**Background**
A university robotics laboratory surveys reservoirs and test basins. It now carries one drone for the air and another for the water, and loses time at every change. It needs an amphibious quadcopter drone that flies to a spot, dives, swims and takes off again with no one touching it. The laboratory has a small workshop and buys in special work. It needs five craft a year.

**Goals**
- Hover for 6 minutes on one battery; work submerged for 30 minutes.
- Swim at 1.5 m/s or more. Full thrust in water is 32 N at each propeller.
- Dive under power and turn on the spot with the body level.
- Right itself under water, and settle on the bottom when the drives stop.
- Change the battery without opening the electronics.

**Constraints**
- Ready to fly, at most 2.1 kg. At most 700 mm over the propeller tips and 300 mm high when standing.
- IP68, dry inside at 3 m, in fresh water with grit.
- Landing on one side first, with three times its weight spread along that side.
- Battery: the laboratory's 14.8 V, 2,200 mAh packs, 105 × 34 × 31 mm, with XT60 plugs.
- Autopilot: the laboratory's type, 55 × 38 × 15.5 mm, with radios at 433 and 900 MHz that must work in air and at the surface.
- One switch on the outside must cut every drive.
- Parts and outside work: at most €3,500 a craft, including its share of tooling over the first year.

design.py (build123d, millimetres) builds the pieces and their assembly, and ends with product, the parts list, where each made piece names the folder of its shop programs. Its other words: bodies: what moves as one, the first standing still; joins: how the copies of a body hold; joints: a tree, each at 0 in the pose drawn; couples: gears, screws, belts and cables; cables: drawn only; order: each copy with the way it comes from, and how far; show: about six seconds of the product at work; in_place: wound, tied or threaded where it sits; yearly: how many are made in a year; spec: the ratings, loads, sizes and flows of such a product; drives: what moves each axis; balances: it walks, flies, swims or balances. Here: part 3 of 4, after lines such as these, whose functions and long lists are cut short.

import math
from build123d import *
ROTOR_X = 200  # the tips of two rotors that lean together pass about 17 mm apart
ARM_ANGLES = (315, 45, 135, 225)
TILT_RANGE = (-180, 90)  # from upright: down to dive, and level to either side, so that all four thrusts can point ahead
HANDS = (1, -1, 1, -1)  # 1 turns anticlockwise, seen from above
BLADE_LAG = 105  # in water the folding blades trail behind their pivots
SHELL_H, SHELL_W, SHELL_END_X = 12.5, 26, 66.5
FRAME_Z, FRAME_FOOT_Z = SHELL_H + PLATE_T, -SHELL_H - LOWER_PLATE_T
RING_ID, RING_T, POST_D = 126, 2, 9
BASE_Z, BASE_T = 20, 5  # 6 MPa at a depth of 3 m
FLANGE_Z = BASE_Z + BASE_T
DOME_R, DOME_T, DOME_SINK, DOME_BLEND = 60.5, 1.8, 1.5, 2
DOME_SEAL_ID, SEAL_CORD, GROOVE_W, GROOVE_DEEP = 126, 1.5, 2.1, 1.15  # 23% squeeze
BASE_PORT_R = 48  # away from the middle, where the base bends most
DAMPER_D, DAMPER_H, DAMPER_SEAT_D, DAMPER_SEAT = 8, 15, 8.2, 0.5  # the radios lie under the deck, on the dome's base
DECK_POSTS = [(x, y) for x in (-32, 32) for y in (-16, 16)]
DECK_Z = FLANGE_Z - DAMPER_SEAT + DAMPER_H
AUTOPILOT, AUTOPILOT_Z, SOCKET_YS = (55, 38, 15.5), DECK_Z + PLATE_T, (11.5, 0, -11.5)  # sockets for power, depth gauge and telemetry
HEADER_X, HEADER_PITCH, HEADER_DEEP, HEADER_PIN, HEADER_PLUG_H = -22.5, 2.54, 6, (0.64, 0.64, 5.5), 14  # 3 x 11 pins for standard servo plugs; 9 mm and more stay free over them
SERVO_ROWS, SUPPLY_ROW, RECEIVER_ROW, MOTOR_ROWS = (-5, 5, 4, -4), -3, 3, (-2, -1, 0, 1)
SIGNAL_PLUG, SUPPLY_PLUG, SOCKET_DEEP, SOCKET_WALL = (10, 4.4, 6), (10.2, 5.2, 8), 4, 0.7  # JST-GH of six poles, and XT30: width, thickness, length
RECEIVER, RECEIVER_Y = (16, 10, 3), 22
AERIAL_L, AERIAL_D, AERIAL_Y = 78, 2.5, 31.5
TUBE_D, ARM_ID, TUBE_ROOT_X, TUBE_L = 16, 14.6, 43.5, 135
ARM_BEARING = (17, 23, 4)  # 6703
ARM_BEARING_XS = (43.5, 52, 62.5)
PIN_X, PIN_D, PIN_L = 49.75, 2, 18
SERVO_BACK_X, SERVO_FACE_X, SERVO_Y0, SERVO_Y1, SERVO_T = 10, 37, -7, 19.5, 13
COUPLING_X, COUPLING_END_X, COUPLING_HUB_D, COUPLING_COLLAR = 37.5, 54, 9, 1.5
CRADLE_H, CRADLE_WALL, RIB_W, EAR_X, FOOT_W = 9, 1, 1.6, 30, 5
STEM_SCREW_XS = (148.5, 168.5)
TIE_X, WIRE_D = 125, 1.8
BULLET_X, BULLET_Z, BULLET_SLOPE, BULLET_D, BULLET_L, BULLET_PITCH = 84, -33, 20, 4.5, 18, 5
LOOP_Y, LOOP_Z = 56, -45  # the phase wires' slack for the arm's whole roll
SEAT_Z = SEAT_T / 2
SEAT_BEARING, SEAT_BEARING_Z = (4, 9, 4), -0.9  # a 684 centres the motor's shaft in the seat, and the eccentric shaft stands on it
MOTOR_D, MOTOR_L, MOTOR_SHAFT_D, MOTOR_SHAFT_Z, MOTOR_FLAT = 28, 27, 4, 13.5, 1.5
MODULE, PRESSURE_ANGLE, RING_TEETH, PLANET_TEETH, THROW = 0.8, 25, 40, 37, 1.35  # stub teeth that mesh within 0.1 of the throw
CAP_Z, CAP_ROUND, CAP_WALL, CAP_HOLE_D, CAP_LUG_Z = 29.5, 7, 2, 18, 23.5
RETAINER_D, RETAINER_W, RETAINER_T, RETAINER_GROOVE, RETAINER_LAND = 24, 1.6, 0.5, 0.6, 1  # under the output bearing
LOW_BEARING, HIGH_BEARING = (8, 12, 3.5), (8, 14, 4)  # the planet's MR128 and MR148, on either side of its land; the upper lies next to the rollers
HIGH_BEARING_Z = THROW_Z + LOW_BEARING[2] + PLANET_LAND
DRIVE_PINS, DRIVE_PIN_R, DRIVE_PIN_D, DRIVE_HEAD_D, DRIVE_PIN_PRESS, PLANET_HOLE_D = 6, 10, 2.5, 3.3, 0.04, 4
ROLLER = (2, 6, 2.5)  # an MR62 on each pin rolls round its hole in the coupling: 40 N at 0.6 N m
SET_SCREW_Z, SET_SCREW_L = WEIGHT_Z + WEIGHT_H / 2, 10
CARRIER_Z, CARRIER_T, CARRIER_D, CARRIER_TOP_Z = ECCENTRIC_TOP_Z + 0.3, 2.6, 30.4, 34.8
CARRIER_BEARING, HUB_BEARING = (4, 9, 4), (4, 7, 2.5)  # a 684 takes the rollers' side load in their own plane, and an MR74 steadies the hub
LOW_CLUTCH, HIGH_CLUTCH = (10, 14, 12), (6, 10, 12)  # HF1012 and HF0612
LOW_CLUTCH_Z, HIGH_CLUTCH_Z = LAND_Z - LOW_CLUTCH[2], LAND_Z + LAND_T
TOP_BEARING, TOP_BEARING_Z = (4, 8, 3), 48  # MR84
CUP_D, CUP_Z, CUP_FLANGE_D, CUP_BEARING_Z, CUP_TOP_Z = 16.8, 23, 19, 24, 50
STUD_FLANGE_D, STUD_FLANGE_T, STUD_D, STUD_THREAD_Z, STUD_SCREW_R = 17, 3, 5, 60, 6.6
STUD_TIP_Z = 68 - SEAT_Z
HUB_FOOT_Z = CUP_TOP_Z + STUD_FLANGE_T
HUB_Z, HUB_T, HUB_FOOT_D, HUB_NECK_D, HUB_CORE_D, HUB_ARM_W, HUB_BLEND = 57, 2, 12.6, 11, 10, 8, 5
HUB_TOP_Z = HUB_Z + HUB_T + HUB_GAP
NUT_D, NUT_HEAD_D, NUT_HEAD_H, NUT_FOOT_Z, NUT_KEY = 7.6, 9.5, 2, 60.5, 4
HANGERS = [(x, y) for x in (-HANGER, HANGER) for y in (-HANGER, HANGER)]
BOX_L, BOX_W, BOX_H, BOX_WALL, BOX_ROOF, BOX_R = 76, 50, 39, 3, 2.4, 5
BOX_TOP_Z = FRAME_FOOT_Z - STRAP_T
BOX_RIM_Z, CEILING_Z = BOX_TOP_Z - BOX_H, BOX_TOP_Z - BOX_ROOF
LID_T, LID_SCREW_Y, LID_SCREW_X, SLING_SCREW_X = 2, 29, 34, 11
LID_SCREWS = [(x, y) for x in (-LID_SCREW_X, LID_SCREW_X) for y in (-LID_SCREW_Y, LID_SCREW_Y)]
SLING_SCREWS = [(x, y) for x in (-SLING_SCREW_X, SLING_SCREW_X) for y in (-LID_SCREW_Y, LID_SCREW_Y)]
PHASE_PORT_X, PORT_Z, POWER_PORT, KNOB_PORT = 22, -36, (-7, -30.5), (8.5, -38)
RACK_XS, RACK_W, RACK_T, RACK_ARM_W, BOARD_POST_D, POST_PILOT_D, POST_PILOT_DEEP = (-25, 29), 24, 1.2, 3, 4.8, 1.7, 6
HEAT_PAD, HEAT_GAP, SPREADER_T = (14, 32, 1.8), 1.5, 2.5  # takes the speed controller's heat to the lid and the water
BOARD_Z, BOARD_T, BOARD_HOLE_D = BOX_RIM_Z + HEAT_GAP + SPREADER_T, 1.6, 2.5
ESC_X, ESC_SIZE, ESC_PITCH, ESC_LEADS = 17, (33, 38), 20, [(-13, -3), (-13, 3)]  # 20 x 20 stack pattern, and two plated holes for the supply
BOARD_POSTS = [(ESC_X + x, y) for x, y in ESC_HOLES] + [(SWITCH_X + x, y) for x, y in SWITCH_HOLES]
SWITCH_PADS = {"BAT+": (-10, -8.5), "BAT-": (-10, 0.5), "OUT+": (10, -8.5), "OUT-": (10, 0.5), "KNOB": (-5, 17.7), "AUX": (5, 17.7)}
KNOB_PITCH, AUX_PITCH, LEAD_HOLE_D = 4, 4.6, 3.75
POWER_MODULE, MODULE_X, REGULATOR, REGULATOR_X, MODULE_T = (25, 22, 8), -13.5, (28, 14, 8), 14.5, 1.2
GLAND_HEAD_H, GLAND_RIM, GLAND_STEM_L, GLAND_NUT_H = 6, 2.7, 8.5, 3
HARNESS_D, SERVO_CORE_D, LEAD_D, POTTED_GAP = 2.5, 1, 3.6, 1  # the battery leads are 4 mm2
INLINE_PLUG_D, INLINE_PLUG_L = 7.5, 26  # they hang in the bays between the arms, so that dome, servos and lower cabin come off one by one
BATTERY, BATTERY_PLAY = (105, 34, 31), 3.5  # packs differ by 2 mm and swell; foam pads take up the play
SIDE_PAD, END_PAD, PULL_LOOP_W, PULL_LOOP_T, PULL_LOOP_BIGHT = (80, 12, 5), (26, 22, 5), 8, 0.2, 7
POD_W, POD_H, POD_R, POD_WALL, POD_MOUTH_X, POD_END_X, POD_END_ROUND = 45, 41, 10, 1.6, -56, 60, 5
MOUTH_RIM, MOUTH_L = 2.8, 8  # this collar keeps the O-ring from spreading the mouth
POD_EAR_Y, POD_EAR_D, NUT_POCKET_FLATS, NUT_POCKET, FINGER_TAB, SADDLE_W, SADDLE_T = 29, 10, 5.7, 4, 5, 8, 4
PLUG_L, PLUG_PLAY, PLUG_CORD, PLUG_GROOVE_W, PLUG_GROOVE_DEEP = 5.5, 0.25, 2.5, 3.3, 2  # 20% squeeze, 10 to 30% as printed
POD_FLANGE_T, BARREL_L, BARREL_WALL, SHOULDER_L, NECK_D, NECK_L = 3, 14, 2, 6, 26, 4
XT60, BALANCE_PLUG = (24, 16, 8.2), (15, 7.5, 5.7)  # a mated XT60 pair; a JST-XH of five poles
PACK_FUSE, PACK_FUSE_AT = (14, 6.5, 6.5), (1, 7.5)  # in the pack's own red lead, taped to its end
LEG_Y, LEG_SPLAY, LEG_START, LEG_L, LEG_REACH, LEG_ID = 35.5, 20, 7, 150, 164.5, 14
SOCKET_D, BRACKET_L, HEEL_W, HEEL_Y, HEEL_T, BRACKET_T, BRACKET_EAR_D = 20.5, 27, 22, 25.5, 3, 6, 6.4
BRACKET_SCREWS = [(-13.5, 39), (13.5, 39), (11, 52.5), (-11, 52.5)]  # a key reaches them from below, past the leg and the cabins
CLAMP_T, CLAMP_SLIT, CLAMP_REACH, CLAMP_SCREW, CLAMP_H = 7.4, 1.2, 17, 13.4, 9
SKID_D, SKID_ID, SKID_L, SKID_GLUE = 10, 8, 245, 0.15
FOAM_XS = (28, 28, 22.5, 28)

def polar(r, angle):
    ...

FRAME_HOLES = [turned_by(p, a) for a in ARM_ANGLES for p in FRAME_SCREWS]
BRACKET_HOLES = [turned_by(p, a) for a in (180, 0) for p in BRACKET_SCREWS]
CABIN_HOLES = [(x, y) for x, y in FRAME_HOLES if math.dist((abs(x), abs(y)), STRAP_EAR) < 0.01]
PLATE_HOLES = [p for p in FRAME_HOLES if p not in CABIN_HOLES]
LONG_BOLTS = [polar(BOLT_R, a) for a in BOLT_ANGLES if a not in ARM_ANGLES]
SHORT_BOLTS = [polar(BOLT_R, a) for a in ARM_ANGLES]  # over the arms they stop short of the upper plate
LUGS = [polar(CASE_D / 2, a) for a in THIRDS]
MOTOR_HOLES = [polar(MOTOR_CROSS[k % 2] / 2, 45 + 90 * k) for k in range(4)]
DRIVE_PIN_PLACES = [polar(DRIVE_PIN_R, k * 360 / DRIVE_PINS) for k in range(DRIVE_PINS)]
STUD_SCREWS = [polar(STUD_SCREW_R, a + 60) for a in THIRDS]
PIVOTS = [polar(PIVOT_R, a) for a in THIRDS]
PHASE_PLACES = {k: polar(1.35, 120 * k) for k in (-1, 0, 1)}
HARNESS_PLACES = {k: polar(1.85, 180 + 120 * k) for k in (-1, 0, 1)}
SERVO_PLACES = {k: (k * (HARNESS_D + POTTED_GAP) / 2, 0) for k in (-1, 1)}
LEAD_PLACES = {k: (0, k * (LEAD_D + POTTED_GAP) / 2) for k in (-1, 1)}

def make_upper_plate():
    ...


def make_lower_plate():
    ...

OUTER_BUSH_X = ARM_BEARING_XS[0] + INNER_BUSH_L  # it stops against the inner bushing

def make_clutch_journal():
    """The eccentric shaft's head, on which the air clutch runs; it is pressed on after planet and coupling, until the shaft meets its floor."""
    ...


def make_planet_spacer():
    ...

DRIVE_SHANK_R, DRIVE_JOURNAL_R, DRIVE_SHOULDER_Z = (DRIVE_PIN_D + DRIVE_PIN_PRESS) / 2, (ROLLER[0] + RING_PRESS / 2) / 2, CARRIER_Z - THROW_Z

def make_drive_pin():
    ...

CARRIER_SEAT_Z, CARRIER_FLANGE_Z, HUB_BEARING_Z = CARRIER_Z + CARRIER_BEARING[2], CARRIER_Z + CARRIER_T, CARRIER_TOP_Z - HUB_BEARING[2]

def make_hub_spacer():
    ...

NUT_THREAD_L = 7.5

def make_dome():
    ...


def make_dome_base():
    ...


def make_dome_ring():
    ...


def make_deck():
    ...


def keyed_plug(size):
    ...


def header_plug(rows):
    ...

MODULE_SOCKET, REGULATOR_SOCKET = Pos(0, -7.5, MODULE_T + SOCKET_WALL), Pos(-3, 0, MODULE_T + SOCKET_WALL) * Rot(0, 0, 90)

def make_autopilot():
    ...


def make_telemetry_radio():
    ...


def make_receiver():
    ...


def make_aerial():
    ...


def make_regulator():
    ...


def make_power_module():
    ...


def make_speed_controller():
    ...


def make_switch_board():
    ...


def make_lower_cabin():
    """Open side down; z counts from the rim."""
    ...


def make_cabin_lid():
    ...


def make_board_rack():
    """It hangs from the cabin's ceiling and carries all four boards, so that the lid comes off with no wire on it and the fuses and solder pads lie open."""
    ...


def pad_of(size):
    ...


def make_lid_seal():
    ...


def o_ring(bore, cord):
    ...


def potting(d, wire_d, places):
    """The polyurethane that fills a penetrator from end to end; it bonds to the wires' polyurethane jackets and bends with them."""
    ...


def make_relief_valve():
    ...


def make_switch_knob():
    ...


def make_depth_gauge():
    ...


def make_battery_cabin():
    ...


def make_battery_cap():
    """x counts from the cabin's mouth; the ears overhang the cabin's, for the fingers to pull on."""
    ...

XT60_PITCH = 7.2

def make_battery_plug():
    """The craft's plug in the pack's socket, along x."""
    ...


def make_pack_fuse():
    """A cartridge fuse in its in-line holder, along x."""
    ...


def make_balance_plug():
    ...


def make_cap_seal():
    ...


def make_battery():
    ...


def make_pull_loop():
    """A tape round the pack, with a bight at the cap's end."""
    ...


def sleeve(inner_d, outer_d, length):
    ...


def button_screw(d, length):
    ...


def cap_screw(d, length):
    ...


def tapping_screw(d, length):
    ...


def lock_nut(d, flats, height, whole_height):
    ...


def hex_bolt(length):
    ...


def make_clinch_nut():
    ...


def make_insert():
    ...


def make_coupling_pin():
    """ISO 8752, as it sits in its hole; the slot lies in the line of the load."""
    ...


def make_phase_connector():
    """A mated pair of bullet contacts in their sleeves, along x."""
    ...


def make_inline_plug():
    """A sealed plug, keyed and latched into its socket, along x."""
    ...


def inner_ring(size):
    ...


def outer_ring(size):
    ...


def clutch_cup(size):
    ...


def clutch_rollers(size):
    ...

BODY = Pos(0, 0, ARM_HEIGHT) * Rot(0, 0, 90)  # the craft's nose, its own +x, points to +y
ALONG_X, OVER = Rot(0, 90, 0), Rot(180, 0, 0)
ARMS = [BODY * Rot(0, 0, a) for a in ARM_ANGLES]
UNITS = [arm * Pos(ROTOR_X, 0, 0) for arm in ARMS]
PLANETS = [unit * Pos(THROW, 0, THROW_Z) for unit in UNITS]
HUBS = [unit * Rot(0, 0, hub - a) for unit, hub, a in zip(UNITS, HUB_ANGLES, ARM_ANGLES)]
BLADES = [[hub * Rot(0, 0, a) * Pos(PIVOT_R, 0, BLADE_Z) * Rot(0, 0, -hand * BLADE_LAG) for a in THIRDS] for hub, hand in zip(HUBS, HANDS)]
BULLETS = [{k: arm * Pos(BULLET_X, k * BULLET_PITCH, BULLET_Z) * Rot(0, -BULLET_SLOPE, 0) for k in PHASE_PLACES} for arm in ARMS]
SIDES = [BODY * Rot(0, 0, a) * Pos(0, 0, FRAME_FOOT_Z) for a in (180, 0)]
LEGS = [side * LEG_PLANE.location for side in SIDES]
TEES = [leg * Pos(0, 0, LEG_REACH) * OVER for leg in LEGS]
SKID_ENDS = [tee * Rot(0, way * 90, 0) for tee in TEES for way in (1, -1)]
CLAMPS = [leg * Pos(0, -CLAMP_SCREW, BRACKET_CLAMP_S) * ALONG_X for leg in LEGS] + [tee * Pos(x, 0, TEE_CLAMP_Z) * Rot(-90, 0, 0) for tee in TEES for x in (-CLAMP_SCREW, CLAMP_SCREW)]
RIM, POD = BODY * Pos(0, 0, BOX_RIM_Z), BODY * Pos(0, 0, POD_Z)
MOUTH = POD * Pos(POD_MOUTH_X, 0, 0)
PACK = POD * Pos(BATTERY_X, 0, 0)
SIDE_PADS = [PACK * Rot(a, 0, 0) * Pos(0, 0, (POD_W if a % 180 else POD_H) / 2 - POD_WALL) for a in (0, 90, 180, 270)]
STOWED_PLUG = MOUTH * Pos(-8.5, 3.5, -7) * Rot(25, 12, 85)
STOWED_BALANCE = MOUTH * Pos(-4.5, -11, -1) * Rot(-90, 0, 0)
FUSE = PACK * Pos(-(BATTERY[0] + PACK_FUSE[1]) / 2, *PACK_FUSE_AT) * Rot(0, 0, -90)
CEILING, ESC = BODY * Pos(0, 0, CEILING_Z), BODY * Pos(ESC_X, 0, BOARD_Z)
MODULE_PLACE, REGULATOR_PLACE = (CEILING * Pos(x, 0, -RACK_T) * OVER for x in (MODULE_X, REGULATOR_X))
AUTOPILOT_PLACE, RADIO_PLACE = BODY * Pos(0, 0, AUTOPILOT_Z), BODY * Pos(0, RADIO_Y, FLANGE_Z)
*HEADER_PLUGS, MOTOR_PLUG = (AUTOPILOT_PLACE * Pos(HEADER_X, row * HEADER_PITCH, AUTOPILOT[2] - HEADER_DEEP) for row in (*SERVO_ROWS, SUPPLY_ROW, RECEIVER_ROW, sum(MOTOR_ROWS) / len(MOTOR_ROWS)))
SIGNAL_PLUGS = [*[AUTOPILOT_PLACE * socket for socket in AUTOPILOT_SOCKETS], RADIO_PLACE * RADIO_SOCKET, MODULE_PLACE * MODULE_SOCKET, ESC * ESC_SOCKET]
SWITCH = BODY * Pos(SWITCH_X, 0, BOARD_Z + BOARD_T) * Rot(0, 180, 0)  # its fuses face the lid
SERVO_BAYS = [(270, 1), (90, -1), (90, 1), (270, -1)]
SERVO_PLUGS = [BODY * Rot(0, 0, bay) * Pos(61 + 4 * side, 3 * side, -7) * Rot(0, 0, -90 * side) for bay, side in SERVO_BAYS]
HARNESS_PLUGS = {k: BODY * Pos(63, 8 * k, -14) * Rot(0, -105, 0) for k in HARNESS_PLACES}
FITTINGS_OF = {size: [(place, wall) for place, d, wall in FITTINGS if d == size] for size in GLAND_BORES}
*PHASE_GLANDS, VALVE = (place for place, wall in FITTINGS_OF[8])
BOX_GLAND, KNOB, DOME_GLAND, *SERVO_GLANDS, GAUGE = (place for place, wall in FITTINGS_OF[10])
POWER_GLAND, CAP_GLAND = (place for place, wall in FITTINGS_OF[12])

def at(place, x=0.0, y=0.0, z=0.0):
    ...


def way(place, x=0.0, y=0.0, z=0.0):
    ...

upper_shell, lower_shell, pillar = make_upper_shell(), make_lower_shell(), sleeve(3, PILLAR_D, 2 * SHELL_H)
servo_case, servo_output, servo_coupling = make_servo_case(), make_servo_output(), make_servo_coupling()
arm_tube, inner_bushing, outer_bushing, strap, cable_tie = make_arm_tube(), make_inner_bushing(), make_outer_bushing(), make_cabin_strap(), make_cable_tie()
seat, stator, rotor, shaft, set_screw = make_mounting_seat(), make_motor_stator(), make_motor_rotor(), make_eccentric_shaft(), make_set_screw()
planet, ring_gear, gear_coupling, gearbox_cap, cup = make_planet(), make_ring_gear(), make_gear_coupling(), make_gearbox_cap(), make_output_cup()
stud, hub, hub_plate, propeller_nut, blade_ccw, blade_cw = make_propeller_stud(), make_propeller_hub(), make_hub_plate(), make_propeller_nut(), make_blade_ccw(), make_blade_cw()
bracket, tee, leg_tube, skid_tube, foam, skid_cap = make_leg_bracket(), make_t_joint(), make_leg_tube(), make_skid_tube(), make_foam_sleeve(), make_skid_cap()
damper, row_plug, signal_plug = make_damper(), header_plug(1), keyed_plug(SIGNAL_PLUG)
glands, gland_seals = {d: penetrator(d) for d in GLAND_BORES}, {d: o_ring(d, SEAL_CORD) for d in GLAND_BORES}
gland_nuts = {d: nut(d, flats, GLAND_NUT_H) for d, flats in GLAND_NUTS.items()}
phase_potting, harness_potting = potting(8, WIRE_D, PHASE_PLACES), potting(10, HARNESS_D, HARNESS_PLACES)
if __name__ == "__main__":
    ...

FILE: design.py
    servo_potting, lead_potting = potting(10, HARNESS_D, SERVO_PLACES), potting(12, LEAD_D, LEAD_PLACES)
    journal, drive_pin, inline_plug, side_pad = make_clutch_journal(), make_drive_pin(), make_inline_plug(), pad_of(SIDE_PAD)
    inner, outer = ({size: ring(size) for size in (ARM_BEARING, SEAT_BEARING, LOW_BEARING, HIGH_BEARING, ROLLER, CARRIER_BEARING, HUB_BEARING, TOP_BEARING)} for ring in (inner_ring, outer_ring))
    cups, rollers = ({size: part(size) for size in (LOW_CLUTCH, HIGH_CLUTCH)} for part in (clutch_cup, clutch_rollers))
    button = {length: button_screw(3, length) for length in (6, 8, 10)}
    pivot_screw, stud_screw, board_screw, clamp_screw = button_screw(2.5, 6), cap_screw(2, 6), tapping_screw(2.2, 6.5), cap_screw(3, 12)
    case_screw, clinch_nut, long_bolt, short_bolt = cap_screw(2, 30), make_clinch_nut(), hex_bolt(20), hex_bolt(16)
    m2_nut, m3_nut, m5_nut = lock_nut(2, 4, 1.6, 2.2), lock_nut(3, 5.5, 2.4, 4), lock_nut(5, 8, 3.2, 5)
    coupling_pin, connector, planet_spacer, hub_spacer, insert = make_coupling_pin(), make_phase_connector(), make_planet_spacer(), make_hub_spacer(), make_insert()
    retainer = sleeve(RETAINER_D - 2 * RETAINER_W, RETAINER_D, RETAINER_T)
    assembly = Compound(children=[
        BODY * Pos(0, 0, FRAME_FOOT_Z) * make_lower_plate(),  # Lower plate-1
        BODY * Pos(0, 0, SHELL_H) * make_upper_plate(),  # Upper plate-1
        *[BODY * Pos(*p, -SHELL_H) * clinch_nut for p in BRACKET_HOLES],  # Bracket nut
        *[BODY * Pos(*p, -SHELL_H) * pillar for p in PLATE_HOLES + CABIN_HOLES],  # Frame pillar
        *[BODY * Pos(*p, z) * side * button[6] for z, side, holes in ((FRAME_FOOT_Z, OVER, PLATE_HOLES), (FRAME_Z, Pos(), PLATE_HOLES + CABIN_HOLES)) for p in holes],  # Frame screw
        *[arm * lower_shell for arm in ARMS],  # Lower shell
        *[arm * upper_shell for arm in ARMS],  # Upper shell
        *[arm * servo_case for arm in ARMS],  # Servo case
        *[arm * Pos(SERVO_FACE_X, 0, 0) * ALONG_X * servo_output for arm in ARMS],  # Servo output
        *[arm * Pos(COUPLING_X, 0, 0) * ALONG_X * servo_coupling for arm in ARMS],  # Servo coupling
        *[arm * Pos(PIN_X, 0, 0) * coupling_pin for arm in ARMS],  # Coupling pin
        *[arm * Pos(TUBE_ROOT_X, 0, 0) * arm_tube for arm in ARMS],  # Arm tube
        *[arm * Pos(ARM_BEARING_XS[0], 0, 0) * ALONG_X * inner_bushing for arm in ARMS],  # Inner bushing
        *[arm * Pos(OUTER_BUSH_X, 0, 0) * ALONG_X * outer_bushing for arm in ARMS],  # Outer bushing
        *[arm * Pos(x, 0, 0) * ALONG_X * inner[ARM_BEARING] for arm in ARMS for x in ARM_BEARING_XS],  # Arm bearing inner ring
        *[arm * Pos(x, 0, 0) * ALONG_X * outer[ARM_BEARING] for arm in ARMS for x in ARM_BEARING_XS],  # Arm bearing outer ring
        *[arm * Pos(x, 0, -TUBE_D / 2) * OVER * button[6] for arm in ARMS for x in STEM_SCREW_XS],  # Stem screw
        *[arm * Pos(TIE_X, 0, 0) * cable_tie for arm in ARMS],  # Cable tie
        *[place * connector for places in BULLETS for place in places.values()],  # Phase connector
        *[place * inline_plug for place in SERVO_PLUGS],  # Servo plug
        *[place * inline_plug for place in HARNESS_PLUGS.values()],  # Harness plug
        *[unit * seat for unit in UNITS],  # Mounting seat
        *[unit * Pos(0, 0, SEAT_BEARING_Z) * inner[SEAT_BEARING] for unit in UNITS],  # Seat bearing inner ring
        *[unit * Pos(0, 0, SEAT_BEARING_Z) * outer[SEAT_BEARING] for unit in UNITS],  # Seat bearing outer ring
        *[unit * Pos(0, 0, -SEAT_Z) * stator for unit in UNITS],  # Motor stator
        *[unit * Pos(0, 0, -SEAT_Z) * rotor for unit in UNITS],  # Motor rotor
        *[unit * Pos(*p, SEAT_Z) * button[6] for unit in UNITS for p in MOTOR_HOLES],  # Motor screw
        *[unit * shaft for unit in UNITS],  # Eccentric shaft
        *[unit * journal for unit in UNITS],  # Clutch journal
        *[unit * Pos(-MOTOR_FLAT - SET_SCREW_L, 0, SET_SCREW_Z) * Rot(0, -90, 0) * set_screw for unit in UNITS],  # Set screw
        *[place * inner[LOW_BEARING] for place in PLANETS],  # Lower planet bearing inner ring
        *[place * outer[LOW_BEARING] for place in PLANETS],  # Lower planet bearing outer ring
        *[place * Pos(0, 0, LOW_BEARING[2]) * planet_spacer for place in PLANETS],  # Planet spacer
        *[unit * Pos(THROW, 0, HIGH_BEARING_Z) * inner[HIGH_BEARING] for unit in UNITS],  # Upper planet bearing inner ring
        *[unit * Pos(THROW, 0, HIGH_BEARING_Z) * outer[HIGH_BEARING] for unit in UNITS],  # Upper planet bearing outer ring
        *[place * planet for place in PLANETS],  # Planet
        *[place * Pos(*p) * drive_pin for place in PLANETS for p in DRIVE_PIN_PLACES],  # Drive pin
        *[place * Pos(*p, DRIVE_SHOULDER_Z) * inner[ROLLER] for place in PLANETS for p in DRIVE_PIN_PLACES],  # Drive roller inner ring
        *[place * Pos(*p, DRIVE_SHOULDER_Z) * outer[ROLLER] for place in PLANETS for p in DRIVE_PIN_PLACES],  # Drive roller outer ring
        *[unit * ring_gear for unit in UNITS],  # Ring gear
        *[unit * gear_coupling for unit in UNITS],  # Gear coupling
        *[unit * Pos(0, 0, CARRIER_Z) * inner[CARRIER_BEARING] for unit in UNITS],  # Coupling bearing inner ring
        *[unit * Pos(0, 0, CARRIER_Z) * outer[CARRIER_BEARING] for unit in UNITS],  # Coupling bearing outer ring
        *[unit * Pos(0, 0, CARRIER_SEAT_Z) * hub_spacer for unit in UNITS],  # Hub spacer
        *[unit * Pos(0, 0, HUB_BEARING_Z) * inner[HUB_BEARING] for unit in UNITS],  # Hub bearing inner ring
        *[unit * Pos(0, 0, HUB_BEARING_Z) * outer[HUB_BEARING] for unit in UNITS],  # Hub bearing outer ring
        *[unit * gearbox_cap for unit in UNITS],  # Gearbox cap
        *[unit * Pos(*p, CAP_LUG_Z) * case_screw for unit in UNITS for p in LUGS],  # Case screw
        *[unit * Pos(*p, -SEAT_Z) * OVER * m2_nut for unit in UNITS for p in LUGS],  # Case nut
        *[unit * Pos(0, 0, CUP_BEARING_Z - RETAINER_T) * retainer for unit in UNITS],  # Retaining ring
        *[unit * Pos(0, 0, CUP_BEARING_Z) * inner[ARM_BEARING] for unit in UNITS],  # Output bearing inner ring
        *[unit * Pos(0, 0, CUP_BEARING_Z) * outer[ARM_BEARING] for unit in UNITS],  # Output bearing outer ring
        *[place * cup for place in HUBS],  # Output cup
        *[unit * Pos(0, 0, LOW_CLUTCH_Z) * cups[LOW_CLUTCH] for unit in UNITS],  # Water clutch cup
        *[unit * Pos(0, 0, LOW_CLUTCH_Z) * rollers[LOW_CLUTCH] for unit in UNITS],  # Water clutch rollers
        *[unit * Pos(0, 0, HIGH_CLUTCH_Z) * cups[HIGH_CLUTCH] for unit in UNITS],  # Air clutch cup
        *[unit * Pos(0, 0, HIGH_CLUTCH_Z) * rollers[HIGH_CLUTCH] for unit in UNITS],  # Air clutch rollers
        *[unit * Pos(0, 0, TOP_BEARING_Z) * inner[TOP_BEARING] for unit in UNITS],  # Top bearing inner ring
        *[unit * Pos(0, 0, TOP_BEARING_Z) * outer[TOP_BEARING] for unit in UNITS],  # Top bearing outer ring
        *[place * stud for place in HUBS],  # Propeller stud
        *[place * Pos(*p, HUB_FOOT_Z) * stud_screw for place in HUBS for p in STUD_SCREWS],  # Stud screw
        *[place * hub for place in HUBS],  # Propeller hub
        *[place * Pos(0, 0, HUB_TOP_Z) * hub_plate for place in HUBS],  # Hub plate
        *[place * Pos(*p, HUB_TOP_Z + HUB_T) * pivot_screw for place in HUBS for p in PIVOTS],  # Pivot screw
        *[place * propeller_nut for place in HUBS],  # Propeller nut
        *[place * blade_ccw for place in BLADES[0] + BLADES[2]],  # Blade CCW
        *[place * blade_cw for place in BLADES[1] + BLADES[3]],  # Blade CW
        BODY * Pos(0, 0, BASE_Z) * make_dome_ring(),  # Dome ring-1
        BODY * Pos(0, 0, BASE_Z) * make_dome_base(),  # Dome base-1
        BODY * Pos(0, 0, FLANGE_Z - GROOVE_DEEP / 2) * o_ring(DOME_SEAL_ID, SEAL_CORD),  # Dome seal-1
        BODY * Pos(0, 0, FLANGE_Z) * make_dome(),  # Dome-1
        *[BODY * Pos(*p, SHELL_H) * OVER * long_bolt for p in LONG_BOLTS],  # Long dome bolt
        *[BODY * Pos(*p, BASE_Z - RING_T) * OVER * short_bolt for p in SHORT_BOLTS],  # Short dome bolt
        *[BODY * Pos(*p, FLANGE_Z + DOME_T) * m5_nut for p in SHORT_BOLTS + LONG_BOLTS],  # Dome nut
        *[BODY * Pos(*p, DECK_Z - DAMPER_H) * damper for p in DECK_POSTS],  # Damper
        BODY * Pos(0, 0, DECK_Z) * make_deck(),  # Deck-1
        *[BODY * Pos(*p, AUTOPILOT_Z) * button[6] for p in DECK_POSTS],  # Deck screw
        AUTOPILOT_PLACE * make_autopilot(),  # Autopilot-1
        RADIO_PLACE * make_telemetry_radio(),  # Telemetry radio-1
        BODY * Pos(0, RECEIVER_Y, FLANGE_Z) * make_receiver(),  # Receiver-1
        BODY * Pos(0, AERIAL_Y, FLANGE_Z) * make_aerial(),  # Aerial-1
        *[place * row_plug for place in HEADER_PLUGS],  # Header plug
        MOTOR_PLUG * header_plug(len(MOTOR_ROWS)),  # Motor signal plug-1
        *[place * signal_plug for place in SIGNAL_PLUGS],  # Signal plug
        *[BODY * Rot(0, 0, a) * Pos(0, 0, BOX_TOP_Z) * strap for a in (0, 180)],  # Cabin strap
        RIM * make_lower_cabin(),  # Lower cabin-1
        *[BODY * Pos(*p, BOX_TOP_Z) * insert for p in HANGERS],  # Hanger insert
        *[BODY * Pos(*p, FRAME_FOOT_Z) * button[8] for p in HANGERS],  # Hanger screw
        *[BODY * Pos(*p, BOX_TOP_Z) * OVER * button[10] for p in CABIN_HOLES],  # Cabin screw
        RIM * Pos(0, 0, GROOVE_DEEP / 2) * make_lid_seal(),  # Lid seal-1
        RIM * Pos(0, 0, -LID_T) * make_cabin_lid(),  # Cabin lid-1
        *[RIM * Pos(*p, -LID_T) * OVER * button[6] for p in LID_SCREWS],  # Lid screw
        *[RIM * Pos(*p) * OVER * insert for p in LID_SCREWS + SLING_SCREWS],  # Rim insert
        CEILING * OVER * make_board_rack(),  # Board rack-1
        ESC * make_speed_controller(),  # Speed controller-1
        RIM * Pos(ESC_X, 0, HEAT_PAD[2]) * pad_of(HEAT_PAD),  # Heat pad-1
        SWITCH * make_switch_board(),  # Switch board-1
        *[BODY * Pos(*p, BOARD_Z) * OVER * board_screw for p in BOARD_POSTS],  # Board screw
        MODULE_PLACE * make_power_module(),  # Power module-1
        REGULATOR_PLACE * make_regulator(),  # Servo regulator-1
        REGULATOR_PLACE * REGULATOR_SOCKET * keyed_plug(SUPPLY_PLUG),  # Regulator plug-1
        *[place * glands[8] for place in PHASE_GLANDS],  # Penetrator M8
        *[place * glands[10] for place in (BOX_GLAND, DOME_GLAND, *SERVO_GLANDS)],  # Penetrator M10
        *[place * glands[12] for place in (POWER_GLAND, CAP_GLAND)],  # Penetrator M12
        *[place * phase_potting for place in PHASE_GLANDS],  # Phase potting
        *[place * harness_potting for place in (BOX_GLAND, DOME_GLAND)],  # Harness potting
        *[place * servo_potting for place in SERVO_GLANDS],  # Servo potting
        *[place * lead_potting for place in (POWER_GLAND, CAP_GLAND)],  # Lead potting
        VALVE * make_relief_valve(),  # Relief valve-1
        KNOB * make_switch_knob(),  # Switch knob-1
        GAUGE * make_depth_gauge(),  # Depth gauge-1
        *[place * Pos(0, 0, GROOVE_DEEP / 2) * gland_seals[8] for place, wall in FITTINGS_OF[8]],  # Penetrator seal M8
        *[place * Pos(0, 0, GROOVE_DEEP / 2) * gland_seals[10] for place, wall in FITTINGS_OF[10]],  # Penetrator seal M10
        *[place * Pos(0, 0, GROOVE_DEEP / 2) * gland_seals[12] for place, wall in FITTINGS_OF[12]],  # Penetrator seal M12
        *[place * Pos(0, 0, -wall) * OVER * gland_nuts[8] for place, wall in FITTINGS_OF[8]],  # Penetrator nut M8
        *[place * Pos(0, 0, -wall) * OVER * gland_nuts[10] for place, wall in FITTINGS_OF[10]],  # Penetrator nut M10
        *[place * Pos(0, 0, -wall) * OVER * gland_nuts[12] for place, wall in FITTINGS_OF[12]],  # Penetrator nut M12
        POD * make_battery_cabin(),  # Battery cabin-1
        *[RIM * Pos(*p, -LID_T - SADDLE_T) * OVER * button[10] for p in SLING_SCREWS],  # Saddle screw
        PACK * make_battery(),  # Battery-1
        PACK * make_pull_loop(),  # Pull loop-1
        FUSE * make_pack_fuse(),  # Pack fuse-1
        *[place * side_pad for place in SIDE_PADS],  # Side pad
        POD * Pos(POD_END_X - POD_WALL, 0, 0) * ALONG_X * pad_of(END_PAD),  # End pad-1
        MOUTH * make_battery_cap(),  # Battery cap-1
        MOUTH * Pos(PLUG_L / 2, 0, 0) * ALONG_X * make_cap_seal(),  # Cap seal-1
        STOWED_PLUG * make_battery_plug(),  # Battery plug-1
        STOWED_BALANCE * make_balance_plug(),  # Balance plug-1
        *[MOUTH * Pos(-POD_FLANGE_T, y, 0) * Rot(0, -90, 0) * clamp_screw for y in (-POD_EAR_Y, POD_EAR_Y)],  # Cap screw
        *[MOUTH * Pos(MOUTH_L - NUT_POCKET, y, 0) * ALONG_X * m3_nut for y in (-POD_EAR_Y, POD_EAR_Y)],  # Cap nut
        *[side * bracket for side in SIDES],  # Leg bracket
        *[side * Pos(*p, -BRACKET_T) * OVER * button[10] for side in SIDES for p in BRACKET_SCREWS],  # Bracket screw
        *[leg * Pos(0, 0, LEG_START) * leg_tube for leg in LEGS],  # Leg tube
        *[place * tee for place in TEES],  # T-joint
        *[place * Pos(0, 0, CLAMP_T / 2) * clamp_screw for place in CLAMPS],  # Clamp screw
        *[place * Pos(0, 0, -CLAMP_T / 2) * OVER * m3_nut for place in CLAMPS],  # Clamp nut
        *[place * Pos(-SKID_L / 2, 0, 0) * ALONG_X * skid_tube for place in TEES],  # Skid tube
        *[end * Pos(0, 0, x) * foam for end, x in zip(SKID_ENDS, FOAM_XS)],  # Foam sleeve
        *[end * Pos(0, 0, SKID_L / 2) * skid_cap for end in SKID_ENDS],  # Skid cap
    ])


# ================================================================ product
NUMBERS = (1, 2, 3, 4)
TOP, BOTTOM, FORE, AFT = [0, 0, 1], [0, 0, -1], way(BODY, 1), way(BODY, -1)
RATIO = PLANET_TEETH / (RING_TEETH - PLANET_TEETH)
ROLLER_RINGS = ("Drive roller inner ring", "Drive roller outer ring")
POTTED = {**{f"Phase potting-{n}": f"Penetrator M8-{n}" for n in NUMBERS},
          **{f"{wires} potting-{k}": f"Penetrator M{d}-{before + k}" for wires, d, before in (("Harness", 10, 0), ("Servo", 10, 2), ("Lead", 12, 0)) for k in (1, 2)}}
CARBON = "phenolic laminate"
STIFF_CARBON = "aluminium 7075-T6"


def copies(name, first, last=None):
    return [f"{name}-{k}" for k in range(first, (last or first) + 1)]


def of(n, *names):
    """The copies that belong to arm n; a name comes alone, or with its count an arm."""
    counted = [name if isinstance(name, tuple) else (name, 1) for name in names]
    return [copy for name, count in counted for copy in copies(name, (n - 1) * count + 1, n * count)]


def blades_of(n):
    return of((n + 1) // 2, ("Blade CCW" if HANDS[n - 1] > 0 else "Blade CW", 3))


def made(name, material, finish, **more):
    return {name: {"folder": name.lower().replace(" ", "_").replace("-", "_"), "material": material, "finish": finish, **more}}


def bought(name, sold_as, material=None, finish=None, grams=None, **more):
    given = {"bought": sold_as, "material": material, "finish": finish, "grams": grams, **more}
    return {name: {key: value for key, value in given.items() if value is not None}}


def bearing(name, sold_as, material, finish, grams):
    return bought(f"{name} inner ring", sold_as, material, finish, 0.4 * grams) | bought(f"{name} outer ring", sold_as, material, finish, 0.6 * grams)


def thread(male, d, pitch, z0, z1, x=0.0, y=0.0):
    return {"male": male, "d": d, "pitch": pitch, "from": [x, y, z0], "to": [x, y, z1]}


def stem_thread(d, length=GLAND_STEM_L):
    return [thread(True, d, 1, 0, -length)]


def put(names, side=None, travel=None):
    return {"put": [names] if isinstance(names, str) else names} | ({"from": side, "travel": travel} if side else {})


def group(name, *steps):
    return {"group": name, "steps": list(steps)}


def ring_pair(name, k):
    return [f"{name} inner ring-{k}", f"{name} outer ring-{k}"]


def arm_bodies(n):
    return {f"arm {n}": of(n, "Arm tube", "Inner bushing", "Outer bushing", ("Arm bearing inner ring", 3), "Servo coupling", "Servo output", "Coupling pin", ("Stem screw", 2),
                           "Cable tie", "Mounting seat", "Motor stator", ("Motor screw", 4), "Ring gear", "Gearbox cap", ("Case screw", 3), ("Case nut", 3), "Output bearing outer ring", "Retaining ring",
                           "Seat bearing outer ring"),
            f"motor {n}": of(n, "Motor rotor", "Eccentric shaft", "Clutch journal", "Set screw", "Planet spacer", "Hub spacer",
                             *[f"{name} bearing inner ring" for name in ("Seat", "Lower planet", "Upper planet", "Coupling", "Hub", "Top")]),
            f"planet {n}": of(n, "Planet", "Lower planet bearing outer ring", "Upper planet bearing outer ring", *[(name, DRIVE_PINS) for name in ("Drive pin", *ROLLER_RINGS)]),
            f"coupling {n}": of(n, "Gear coupling", "Coupling bearing outer ring", "Hub bearing outer ring"),
            f"propeller {n}": of(n, "Output cup", "Output bearing inner ring", "Water clutch cup", "Water clutch rollers", "Air clutch cup", "Air clutch rollers", "Top bearing outer ring", "Propeller stud",
                                 ("Stud screw", 3), "Propeller hub", "Hub plate", ("Pivot screw", 3), "Propeller nut"),
            **{f"blade {n}{letter}": [copy] for letter, copy in zip("abc", blades_of(n))}}


def arm_joints(n):
    unit = UNITS[n - 1]

    def hinge(name, on, moves, point, axis=TOP, **more):
        return {"name": name, "type": "hinge", "on": on, "moves": moves, "at": point, "axis": axis, **more}

    return [hinge(f"tilt {n}", "frame", f"arm {n}", at(ARMS[n - 1], ARM_BEARING_XS[1]), way(unit, 1), range=TILT_RANGE),
            hinge(f"rotor {n}", f"arm {n}", f"propeller {n}", at(unit, z=CUP_BEARING_Z)),
            hinge(f"motor {n}", f"arm {n}", f"motor {n}", at(unit, z=-MOTOR_L / 2)),
            hinge(f"planet {n}", f"motor {n}", f"planet {n}", at(unit, THROW, 0, HIGH_BEARING_Z)),
            hinge(f"coupling {n}", f"arm {n}", f"coupling {n}", at(unit, z=CARRIER_Z)),
            *[hinge(f"fold {n}{letter}", f"propeller {n}", f"blade {n}{letter}", at(place), [0, 0, HANDS[n - 1]], range=[0, 2 * BLADE_LAG], holds_by="load",
                    after={f"fold {n}{other}": BLADE_LAG for other in "abc" if other != letter}) for letter, place in zip("abc", BLADES[n - 1])]]


def arm_couples(n):
    # Water gear: the motor runs backward, the air clutch slips and the water clutch drives.
    # Run forward, the motor drives the propeller 1:1 through the air clutch and the water clutch slips; only the water gear is listed
    return [{"follows": f"coupling {n}", "drive": f"rotor {n}", "ratio": 1, "friction": True, "between": of(n, "Gear coupling", "Water clutch rollers")},  # a one-way clutch
            {"follows": f"motor {n}", "drive": f"coupling {n}", "ratio": -RATIO, "between": [of(n, (ROLLER_RINGS[1], DRIVE_PINS))[0], f"Gear coupling-{n}"]},
            {"follows": f"planet {n}", "drive": f"motor {n}", "ratio": -RING_TEETH / PLANET_TEETH, "between": of(n, "Planet", "Ring gear"), "planet": True}]


def arm_joins(n):
    pairs = [("Inner bushing", "Arm tube", "glue"), ("Outer bushing", "Arm tube", "glue"), ("Servo coupling", "Arm tube", "glue"), ("Coupling pin", "Servo coupling", "press"),
             ("Cable tie", "Arm tube", "tie"), ("Servo coupling", "Servo output", "press"),  # the spline is pushed on by hand, and the shells keep it engaged
             ("Seat bearing outer ring", "Mounting seat", "press"), ("Clutch journal", "Eccentric shaft", "press"), ("Hub bearing outer ring", "Gear coupling", "press"),
             ("Output bearing inner ring", "Output cup", "press"), ("Output bearing outer ring", "Gearbox cap", "press"), ("Water clutch cup", "Output cup", "press"),
             ("Air clutch cup", "Output cup", "press"), ("Top bearing outer ring", "Propeller stud", "press"),
             ("Coupling bearing outer ring", "Gear coupling", "press"), ("Retaining ring", "Gearbox cap", "snap")]
    pressed = {"Lower planet bearing inner ring": "Eccentric shaft", "Upper planet bearing inner ring": "Eccentric shaft", "Lower planet bearing outer ring": "Planet",
               "Upper planet bearing outer ring": "Planet", ("Drive pin", DRIVE_PINS): "Planet"}
    locked = {("Set screw", 1): "Eccentric shaft", ("Motor screw", 4): "Motor stator", ("Stud screw", 3): "Output cup", ("Pivot screw", 3): "Propeller hub", ("Propeller nut", 1): "Propeller stud",
              ("Stem screw", 2): "Mounting seat"}
    return ([[f"{a}-{n}", f"{b}-{n}", how] for a, b, how in pairs]
            + [[copy, f"{mate}-{n}", "press"] for parts, mate in pressed.items() for copy in of(n, parts)]
            + [[ring, pin, "press"] for ring, pin in zip(of(n, (ROLLER_RINGS[0], DRIVE_PINS)), of(n, ("Drive pin", DRIVE_PINS)))]
            + [[copy, f"{mate}-{n}", "glue"] for screws, mate in locked.items() for copy in of(n, screws)]  # medium threadlocker, which a key undoes
            + [[ring, f"{bushing} bushing-{n}", "glue"] for ring, bushing in zip(of(n, ("Arm bearing inner ring", 3)), ("Inner", "Inner", "Outer"))])

def arm_groups(n):
    out, back, k = way(ARMS[n - 1], 1), way(ARMS[n - 1], -1), 3 * (n - 1)
    return [group(f"planet {n}", put(f"Planet-{n}"), put(of(n, ("Drive pin", DRIVE_PINS)), BOTTOM, 15), put(ring_pair("Lower planet bearing", n), BOTTOM, 10),
                  *[put(ring_pair("Drive roller", (n - 1) * DRIVE_PINS + pin + 1), TOP, 5) for pin in range(DRIVE_PINS)]),
            group(f"coupling {n}", put(f"Gear coupling-{n}"), put(ring_pair("Hub bearing", n), TOP, 10), put(f"Hub spacer-{n}", BOTTOM, 20), put(ring_pair("Coupling bearing", n), BOTTOM, 10)),
            group(f"shaft {n}", put(f"Eccentric shaft-{n}"), put(f"@planet {n}", TOP, 40), put(f"Planet spacer-{n}", TOP, 40), put(ring_pair("Upper planet bearing", n), TOP, 40),
                  put(f"@coupling {n}", TOP, 40), put(f"Clutch journal-{n}", TOP, 15)),
            group(f"stud {n}", put(f"Propeller stud-{n}"), put(ring_pair("Top bearing", n), BOTTOM, 10)),
            # both clutches go in the other way up in the two units that turn clockwise
            group(f"output {n}", put(f"Output cup-{n}"), put(of(n, "Water clutch cup", "Water clutch rollers"), BOTTOM, 20), put(of(n, "Air clutch cup", "Air clutch rollers"), TOP, 20),
                  put(ring_pair("Output bearing", n), TOP, 30), put(f"Gearbox cap-{n}", TOP, 35), {"put": [f"Retaining ring-{n}"], "in_place": "wound"},
                  put(f"@stud {n}", TOP, 10), put(of(n, ("Stud screw", 3)), TOP, 25)),
            group(f"unit {n}", put(f"Mounting seat-{n}"), put(ring_pair("Seat bearing", n), TOP, 10), put(of(n, "Motor stator", "Motor rotor"), BOTTOM, 20), put(of(n, ("Motor screw", 4)), TOP, 20),
                  put(f"@shaft {n}", TOP, 15), put(f"Set screw-{n}", back, 10), put(f"Ring gear-{n}", TOP, 55), put(f"@output {n}", TOP, 35),
                  put(of(n, ("Case screw", 3)), TOP, 35), put(of(n, ("Case nut", 3)), BOTTOM, 30)),
            group(f"outer bearing {n}", put(f"Outer bushing-{n}"), put(ring_pair("Arm bearing", k + 3), back, 15)),
            group(f"tilt drive {n}", put(f"Arm tube-{n}"), put(f"Inner bushing-{n}", back, 20), put(f"Servo coupling-{n}", back, 20), put(f"Coupling pin-{n}", TOP, 25),
                  put(ring_pair("Arm bearing", k + 1), back, 15), put(ring_pair("Arm bearing", k + 2), out, 130), put(f"@outer bearing {n}", out, 130), put(of(n, "Servo case", "Servo output"), back, 10)),
            group(f"propeller {n}", put(f"Propeller hub-{n}"), put(blades_of(n), TOP, 20), put(f"Hub plate-{n}", TOP, 10), put(of(n, ("Pivot screw", 3)), TOP, 15))]


def unit_steps(n):
    out = way(ARMS[n - 1], 1)
    return [put(f"@unit {n}", out, 45), put(of(n, ("Stem screw", 2)), BOTTOM, 10), {"put": [f"Cable tie-{n}"], "in_place": "tied"},
            put(of(n, ("Phase connector", 3)), out, 15)]


def fitting_steps(d, k, body, leave=None):
    """A penetrator goes in from the water side with its O-ring, and its nut from the dry side."""
    (place, _), seal, inner_nut = FITTINGS_OF[d][k - 1], f"Penetrator seal M{d}-{k}", f"Penetrator nut M{d}-{k}"
    poured = [{"put": [plug], "in_place": "poured"} for plug, gland in POTTED.items() if gland == body]
    steps = [group(body, put(body), *poured, put(seal, way(place, z=-1), 10)), put(f"@{body}", way(place, z=1), 15)]
    if leave:
        return steps + [{"put": [inner_nut], "path": [[9 * v for v in way(place, z=-1)], leave]}]
    return steps + [put(inner_nut, way(place, z=-1), 20)]


def leg_steps(n):
    leg, tee = LEGS[n - 1], TEES[n - 1]
    ends, clamp, pair = SKID_ENDS[2 * n - 2:2 * n], CLAMPS[n - 1], (2 * n + 1, 2 * n + 2)
    return group(f"leg {n}", put(f"T-joint-{n}"), put(f"Skid tube-{n}", way(tee, 1), 160), put(f"Leg tube-{n}", way(tee, z=1), 30),
                 put(copies("Clamp screw", *pair), way(tee, y=1), 15), put(copies("Clamp nut", *pair), way(tee, y=-1), 10),
                 *[put(f"{name}-{2 * n - 1 + k}", way(end, z=1), travel) for name, travel in (("Foam sleeve", 110), ("Skid cap", 15)) for k, end in enumerate(ends)],
                 put(f"Leg bracket-{n}", way(leg, z=-1), 30), put(f"Clamp screw-{n}", way(clamp, z=1), 20), put(f"Clamp nut-{n}", way(clamp, z=-1), 15))


def pose(turn, tilts, fold):
    return {joint: angle for n in NUMBERS for joint, angle in {f"rotor {n}": turn * HANDS[n - 1], f"tilt {n}": tilts[n - 1], **{f"fold {n}{letter}": fold for letter in "abc"}}.items()}


def plug_step(copy, place):
    return put(copy, way(place, z=1), 7)


def cable(d, finish, *points):
    """points: (x, y, z) on the frame, from the plane of the arms, or (body, place in the product); a third entry gives the heading."""
    spots = [p if isinstance(p[0], str) else ("frame", at(BODY, *p[:3]), *(way(BODY, *heading) for heading in p[3:])) for p in points]
    places = [Vector(spot[1]) for spot in spots]
    runs = [(b - a).normalized() for a, b in zip(places, places[1:])]
    headings = [(a + b).normalized() for a, b in zip(runs[:1] + runs, runs + runs[-1:])]
    return {"d": d, "finish": finish, "through": [[spot[0], spot[1], list(spot[2]) if len(spot) > 2 else [round(v, 3) for v in heading]] for spot, heading in zip(spots, headings)]}


def through(place, u=0.0, v=0.0, inward=True):
    """The two ends of a wire's run through a penetrator."""
    ends = [("frame", at(place, u, v, z), way(place, z=-1 if inward else 1)) for z in (GLAND_HEAD_H + 1, -GLAND_STEM_L - 0.5)]
    return ends if inward else ends[::-1]


def ends_of(place, length, y=0.0, z=0.0):
    """Where one wire ends in a connector, and where the next one begins."""
    return [("frame", at(place, end * (length / 2 - 1), y, z), way(place, 1)) for end in (-1, 1)]


def on(place, *points):
    return [("frame", at(place, *point)) for point in points]


MODULE_Z, RECEIVER_Z = CEILING_Z - RACK_T - MODULE_T, FLANGE_Z + MODULE_T
XT60_ENDS = {side: ends_of(STOWED_PLUG, XT60[0], side * XT60_PITCH / 2) for side in LEAD_PLACES}
FUSE_IN, FUSE_OUT = ends_of(FUSE, PACK_FUSE[0])
POWER_IN, GAUGE_IN, RADIO_IN, RADIO_OUT, MODULE_OUT, ESC_IN = SIGNAL_PLUGS
# the three ways in the cabin from a front (1) and a rear (-1) penetrator to the speed controller
PHASE_WAYS = {1: [[(15, 5, -33.5), (10, 2.5, -38), (9, 6, -44), (18.5, 18, -46.5)], [(18, 5, -33.5), (11.5, 2, -39.5), (11.5, 6.5, -46), (22.5, 17.5, -46)],
                  [(16, 1.5, -46.5), (5, 6, -48.5), (4.5, 13, -39.5), (23.5, 14, -31.5)]],
              -1: [[(-16.5, 6, -39), (-5.5, 4.5, -40), (3, 16.5, -41.5)], [(-16, 7, -36.5), (-4.5, 8, -41), (6, 17, -44)], [(-16.5, 5, -36.5), (5, 14.5, -33), (12, 18.5, -41)]]}


def pad(name, heading, dx=0.0):
    """A wire passes through its hole in the switch board, and is soldered on the lid's side."""
    return "frame", at(SWITCH, SWITCH_PADS[name][0] + dx, SWITCH_PADS[name][1]), heading


def at_plug(place, length, outward=False):
    """A lead's end in the back of its plug."""
    return "frame", at(place, z=length - 1), way(place, z=1 if outward else -1)


def phase_wires(n, k):
    """The motor's lead and the speed controller's, each soldered into its end of the connector; the second ends on a pad at the controller's edge."""
    arm, port, body, y = ARMS[n - 1], PHASE_GLANDS[n - 1], f"arm {n}", k * (WIRE_D + 0.1)
    sx, sy = (math.copysign(1, v) for v in polar(1, ARM_ANGLES[n - 1]))
    (u, v), bullet = PHASE_PLACES[k], BULLETS[n - 1][k]
    tie_z, inward, lane = -TUBE_D / 2 - WIRE_D / 2 - 0.2, way(arm, -1), sx * sy * k
    outside = [(body, at(arm, ROTOR_X - 10, y, -5), inward), (body, at(arm, ROTOR_X - 17, y, -7.5)), (body, at(arm, ROTOR_X - 23, y, -12.5)), (body, at(arm, STEM_SCREW_XS[1] - 6, y, -16), inward),
               (body, at(arm, STEM_SCREW_XS[0], y, -14)), (body, at(arm, TIE_X + 2, y, tie_z), inward), (body, at(arm, TIE_X - 3, y, tie_z), inward)]
    motor_end, controller_end = (("frame", at(bullet, end * (BULLET_L / 2 - 1)), way(bullet, -1)) for end in (1, -1))
    loop = [(sx * (PHASE_PORT_X + 3 + 1.7 * lane), sy * (LOOP_Y + 1.3 * lane), LOOP_Z - 3 * lane), (sx * (PHASE_PORT_X - 1 + 2.1 * lane), sy * 41.5, PORT_Z - 1.5)]
    inside = [(x, sy * y, z) for x, y, z in PHASE_WAYS[sx][int(lane) + 1]]
    edge = (ESC_X + 7.5 * sx + 4.5 * lane, sy * (ESC_SIZE[1] + WIRE_D) / 2, BOARD_Z + BOARD_T / 2, BOTTOM)
    return cable(WIRE_D, "black rubber", *outside, motor_end), cable(WIRE_D, "black rubber", controller_end, *loop, *through(port, u, v), *inside, edge)


def battery_lead(name, finish, side, slack, loop, inside):
    """The craft's lead, from the XT60 through both penetrators to the switch board."""
    return cable(LEAD_D, finish, XT60_ENDS[side][1], *on(MOUTH, *slack), *through(CAP_GLAND, *LEAD_PLACES[side], inward=False), *loop, *through(POWER_GLAND, *LEAD_PLACES[side]),
                 *inside, pad(name, BOTTOM))


def pack_face(y, z, *heading):
    return "frame", at(PACK, -BATTERY[0] / 2, y, z), way(PACK, *heading)


def servo_cores(n):
    """From the servo's back over the shells to its plug."""
    arm, (bay, side), plug = ARMS[n - 1], SERVO_BAYS[n - 1], SERVO_PLUGS[n - 1]
    frame, over = BODY * Rot(0, 0, bay), (CRADLE_H + SHELL_H) / 2
    return [cable(SERVO_CORE_D, finish, ("frame", at(arm, SERVO_BACK_X + 0.5, 1.1 * k * side), way(arm, -1)), *on(frame, (5, side * (3 + 1.1 * k), 5.5)),
                  *[("frame", at(frame, x, side * (2 + 1.1 * k), over), way(frame, 1)) for x in (12.5, 24)],
                  *on(frame, (53 + 3 * side, side * (16 + 1.1 * k), 7 + 1.5 * k)), *on(plug, (-19 - 3.5 * k, -side, 3.5 - 3 * k)), ends_of(plug, INLINE_PLUG_L, *polar(0.6, 120 * k))[0])
            for k, finish in ((-1, "brown plastic"), (0, "red plastic"), (1, "orange plastic"))]


def servo_lead(n):
    """From a servo's plug through the dome's base to the autopilot."""
    (bay, side), plug, row = SERVO_BAYS[n - 1], SERVO_PLUGS[n - 1], SERVO_ROWS[n - 1]
    frame, sy, outer = BODY * Rot(0, 0, bay), math.copysign(1, row), 1 if abs(row) == max(SERVO_ROWS) else -1
    slack = {1: [(58.5, -25, -11), (44, -23, -6)], -1: [(48.5, 19.5, -9.5), (35, 10.5, -6)]}[side]
    arch = {1: [(-2.5, 43, 51.5), (-9.5, 27, 71), (-19, 17, 72.5)], -1: [(2.5, 44.5, 47.5), (-2.5, 27, 71.5), (-16, 13.5, 74.5)]}[outer]
    return cable(HARNESS_D, "black rubber", ends_of(plug, INLINE_PLUG_L)[1], *on(frame, *slack),
                 *through(SERVO_GLANDS[bay > 180], *SERVO_PLACES[-outer]), *[(x, sy * y, z) for x, y, z in arch], at_plug(HEADER_PLUGS[n - 1], HEADER_PLUG_H))


def harness_leads(finish, k, start, end):
    """From the lower cabin to a plug in the front bay, and from there into the dome."""
    lower_end, upper_end = ends_of(HARNESS_PLUGS[k], INLINE_PLUG_L)
    return (cable(HARNESS_D, finish, *start, *through(BOX_GLAND, *HARNESS_PLACES[k], inward=False), (61, 5.5 * k, PORT_Z - 1 + abs(k)), lower_end),
            cable(HARNESS_D, finish, upper_end, *through(DOME_GLAND, *HARNESS_PLACES[k]), *end))


CABLES = [
    *[wire for n in NUMBERS for k in PHASE_PLACES for wire in phase_wires(n, k)],
    cable(LEAD_D, "red rubber", pack_face(14, PACK_FUSE_AT[1], -1, -1), FUSE_IN),
    cable(LEAD_D, "red rubber", FUSE_OUT, *on(MOUTH, (0.5, -11.5, 7.5), (-7.5, -17, 4.5), (-10.5, -18.5, -1), (-9.5, -17.5, -8), (-7, -12.5, -12.5)), XT60_ENDS[-1][0]),
    cable(LEAD_D, "black rubber", pack_face(-1, -6.5, -1), *on(MOUTH, (1, -1.5, -5), (-8.5, -5, 6), (-13, -12, 6.5), (-14.5, -18, 1), (-15, -18, -6), (-14, -13, -11)), XT60_ENDS[1][0]),
    battery_lead("BAT+", "red rubber", -1, [(-4, 18, 1.5), (-4.5, 17.5, 8.5), (-5.5, 12.5, 12.5), (-7, 5, 11.5), (-11, -1.5, 3)],
                 [(-98.5, -2, -77.5), (-102.5, -1.5, -69.5), (-100, -1.5, -60.5), (-68, -5, -42)], [(-14.5, -9.5, -35)]),
    battery_lead("BAT-", "black rubber", 1, [(-10.5, 18, 3.5), (-10, 17, 12.5), (-7, 12, 16.5), (-3.5, 5.5, 14.5), (-3.5, 1.5, 7), (-8, 1, 1.5)],
                 [(-98.5, 2, -77.5), (-102.5, 2.5, -69.5), (-100, 2.5, -60.5), (-68, -0.5, -42)], [(-12.5, -2, -34.5)]),
    cable(1.2, "white plastic", pack_face(-12, -11, -1), *on(MOUTH, (-2.5, -11.5, -9)), ("frame", at(STOWED_BALANCE, y=BALANCE_PLUG[1] / 2 - 1), way(STOWED_BALANCE, y=-1))),
    *[cable(LEAD_D, finish, pad(name, TOP), between, (MODULE_X - 8.5, y, MODULE_Z, TOP))
      for name, finish, between, y in (("OUT+", "red rubber", (-23.5, -0.5, -31), 0), ("OUT-", "black rubber", (-22.5, 4, -29.5), 4.5))],
    *[cable(LEAD_D, finish, (MODULE_X + 8.5, y, MODULE_Z, BOTTOM), (ESC_X + x, y, BOARD_Z, BOTTOM)) for finish, (x, y) in zip(("red rubber", "black rubber"), ESC_LEADS)],
    *[cable(1.2, finish, (-BOX_L / 2 + GLAND_STEM_L + 3, KNOB_PORT[0], KNOB_PORT[1] + 2 * k), between, pad("KNOB", BOTTOM, -k * KNOB_PITCH / 2))
      for finish, k, between in (("red plastic", 1, (-22.5, 11.5, -38.5)), ("black plastic", -1, (-19, 15.5, -42)))],
    *[cable(1.6, finish, pad("AUX", TOP, k * AUX_PITCH / 2), *between, (REGULATOR_X - 12, 4.5 - 1.2 * k, MODULE_Z, TOP))
      for finish, k, between in (("red plastic", -1, [(-12, 11, -40.5), (-0.5, 8.5, -33)]), ("black plastic", 1, [(-21.5, 14.5, -43.5), (-3.5, 0.5, -39.5)]))],
    *harness_leads("yellow plastic", 0, [at_plug(ESC_IN, SIGNAL_PLUG[2], True), (11.5, -4.5, -47.5), (5.5, 0, -43.5), (7, 5.5, -38.5), (13.5, 7.5, -36)],
                   [(40, -0.5, 46), (29.5, -0.5, 58), (3, -0.5, 76), at_plug(MOTOR_PLUG, HEADER_PLUG_H)]),
    *harness_leads("white plastic", 1, [at_plug(MODULE_OUT, SIGNAL_PLUG[2], True), (-7.5, 7.5, -37), (15, 3, -32)], [(43.5, 6.5, 45), at_plug(POWER_IN, SIGNAL_PLUG[2])]),
    *harness_leads("red plastic", -1, [at_plug(REGULATOR_PLACE * REGULATOR_SOCKET, SUPPLY_PLUG[2], True), (13.5, 0, -35), (18, -0.5, -37.5)],
                   [(41.5, -2.5, 47.5), (21.5, -3, 67.5), (1, -4, 77), at_plug(HEADER_PLUGS[4], HEADER_PLUG_H)]),
    *[core for n in NUMBERS for core in servo_cores(n)],
    *[servo_lead(n) for n in NUMBERS],
    cable(2, "green plastic", (-BASE_PORT_R, 0, BASE_Z + GLAND_STEM_L, TOP), (-41, 1, 37.5), (-10.5, 4.5, 29.5), (29.5, 6, 29.5), (39, 2.5, 42), at_plug(GAUGE_IN, SIGNAL_PLUG[2])),
    cable(2, "white plastic", at_plug(RADIO_OUT, SIGNAL_PLUG[2], True), (-38.5, -30.5, 42), (-18.5, -35, 54), (12.5, -35, 54), (39, -26.5, 53), at_plug(RADIO_IN, SIGNAL_PLUG[2])),
    cable(1.6, "yellow plastic", (-7, RECEIVER_Y + 3, RECEIVER_Z, TOP), (-5, 25, 46), (-5, 19.5, 71), (-16.5, 10.5, 74.5), at_plug(HEADER_PLUGS[5], HEADER_PLUG_H)),
    cable(1.1, "black plastic", (-0.5, RECEIVER_Y + 4, RECEIVER_Z, TOP), (-1.5, 24, 38), (2.5, 31, 39), (3, AERIAL_Y, FLANGE_Z + 4, BOTTOM)),
]

ACETAL, NYLON, ALLOY, STRONG_ALLOY, STAINLESS = "acetal (POM)", "PA12", "aluminium 6061-T6", "aluminium 7075-T6", "stainless steel 304"
HARD_STEEL = "stainless steel 420"  # the clutch journals reach 55 HRC, not the catalogue's 58, so the clutches are taken at 70% of their torque
MOTOR = "brushless outrunner motor T-Motor AT2312, 1150 KV, 14.8 V 25 A, shaft 4"
SERVO = "waterproof servo Kingmax KM0950MDHV, 9 V, 0.6 N m, metal gears"
WATER_CLUTCH = "stainless drawn cup roller clutch HF1012, 10 x 14 x 12, 5.3 N m, cup to 11,000 rpm"
AIR_CLUTCH = "stainless drawn cup roller clutch HF0612, 6 x 10 x 12, 1.76 N m, cup to 13,000 rpm"
INLINE_PLUG = "sealed in-line plug and socket, keyed, IP68, 6 poles of 3 A"
PILLARS, LOWER_SCREWS = copies("Frame pillar", 1, len(FRAME_HOLES)), copies("Frame screw", 1, len(PLATE_HOLES))
UPPER_SCREWS = copies("Frame screw", len(PLATE_HOLES) + 1, len(PLATE_HOLES) + len(FRAME_HOLES))

product = {
    "name": "Aerial-aquatic quadrotor",
    "yearly": 5,
    "pieces": {
        **made("Lower plate", STIFF_CARBON, "black anodised"), **made("Upper plate", CARBON, "#1c1c1e plastic"),
        **made("Lower shell", NYLON, "#c9cdd0 plastic"), **made("Upper shell", NYLON, "#c9cdd0 plastic"),
        **made("Arm tube", STIFF_CARBON, "black anodised"), **made("Inner bushing", ALLOY, "aluminium"), **made("Outer bushing", ALLOY, "aluminium"),
        **made("Servo coupling", STRONG_ALLOY, "aluminium"), **made("Mounting seat", STIFF_CARBON, "black anodised"),
        **made("Drive pin", "stainless steel 303", "stainless steel"), **made("Planet spacer", "stainless steel 303", "stainless steel"), **made("Hub spacer", ALLOY, "aluminium"),
        **made("Eccentric shaft", HARD_STEEL, "stainless steel"), **made("Planet", ACETAL, "white plastic"), **made("Ring gear", ACETAL, "#e4e8e2 plastic"),
        **made("Clutch journal", HARD_STEEL, "stainless steel"), **made("Gear coupling", HARD_STEEL, "stainless steel"), **made("Gearbox cap", NYLON, "#eeeeea plastic"), **made("Output cup", ALLOY, "#e6e6e4 paint"),
        **made("Propeller stud", STRONG_ALLOY, "black anodised", threads=[thread(True, STUD_D, 0.8, STUD_THREAD_Z, STUD_TIP_Z)]),
        **made("Propeller hub", ALLOY, "black anodised"), **made("Hub plate", ALLOY, "black anodised"),
        **made("Propeller nut", STRONG_ALLOY, "aluminium", threads=[thread(False, STUD_D, 0.8, NUT_FOOT_Z, NUT_FOOT_Z + NUT_THREAD_L)]),
        **made("Dome", "acrylic", "clear"), **made("Dome base", "acrylic", "clear"), **made("Dome ring", NYLON, "#aeb6ba plastic"),
        **made("Deck", "phenolic laminate", "#2a2a2c plastic"),
        **made("Cabin strap", CARBON, "#1c1c1e plastic"), **made("Lower cabin", "ABS", "black plastic"), **made("Cabin lid", ALLOY, "black anodised"),
        **made("Board rack", NYLON, "white plastic"), **made("Switch board", "FR4", "green"), **made("Battery cabin", "resin", "#e8eae6 plastic"), **made("Battery cap", "resin", "#e8eae6 plastic"),
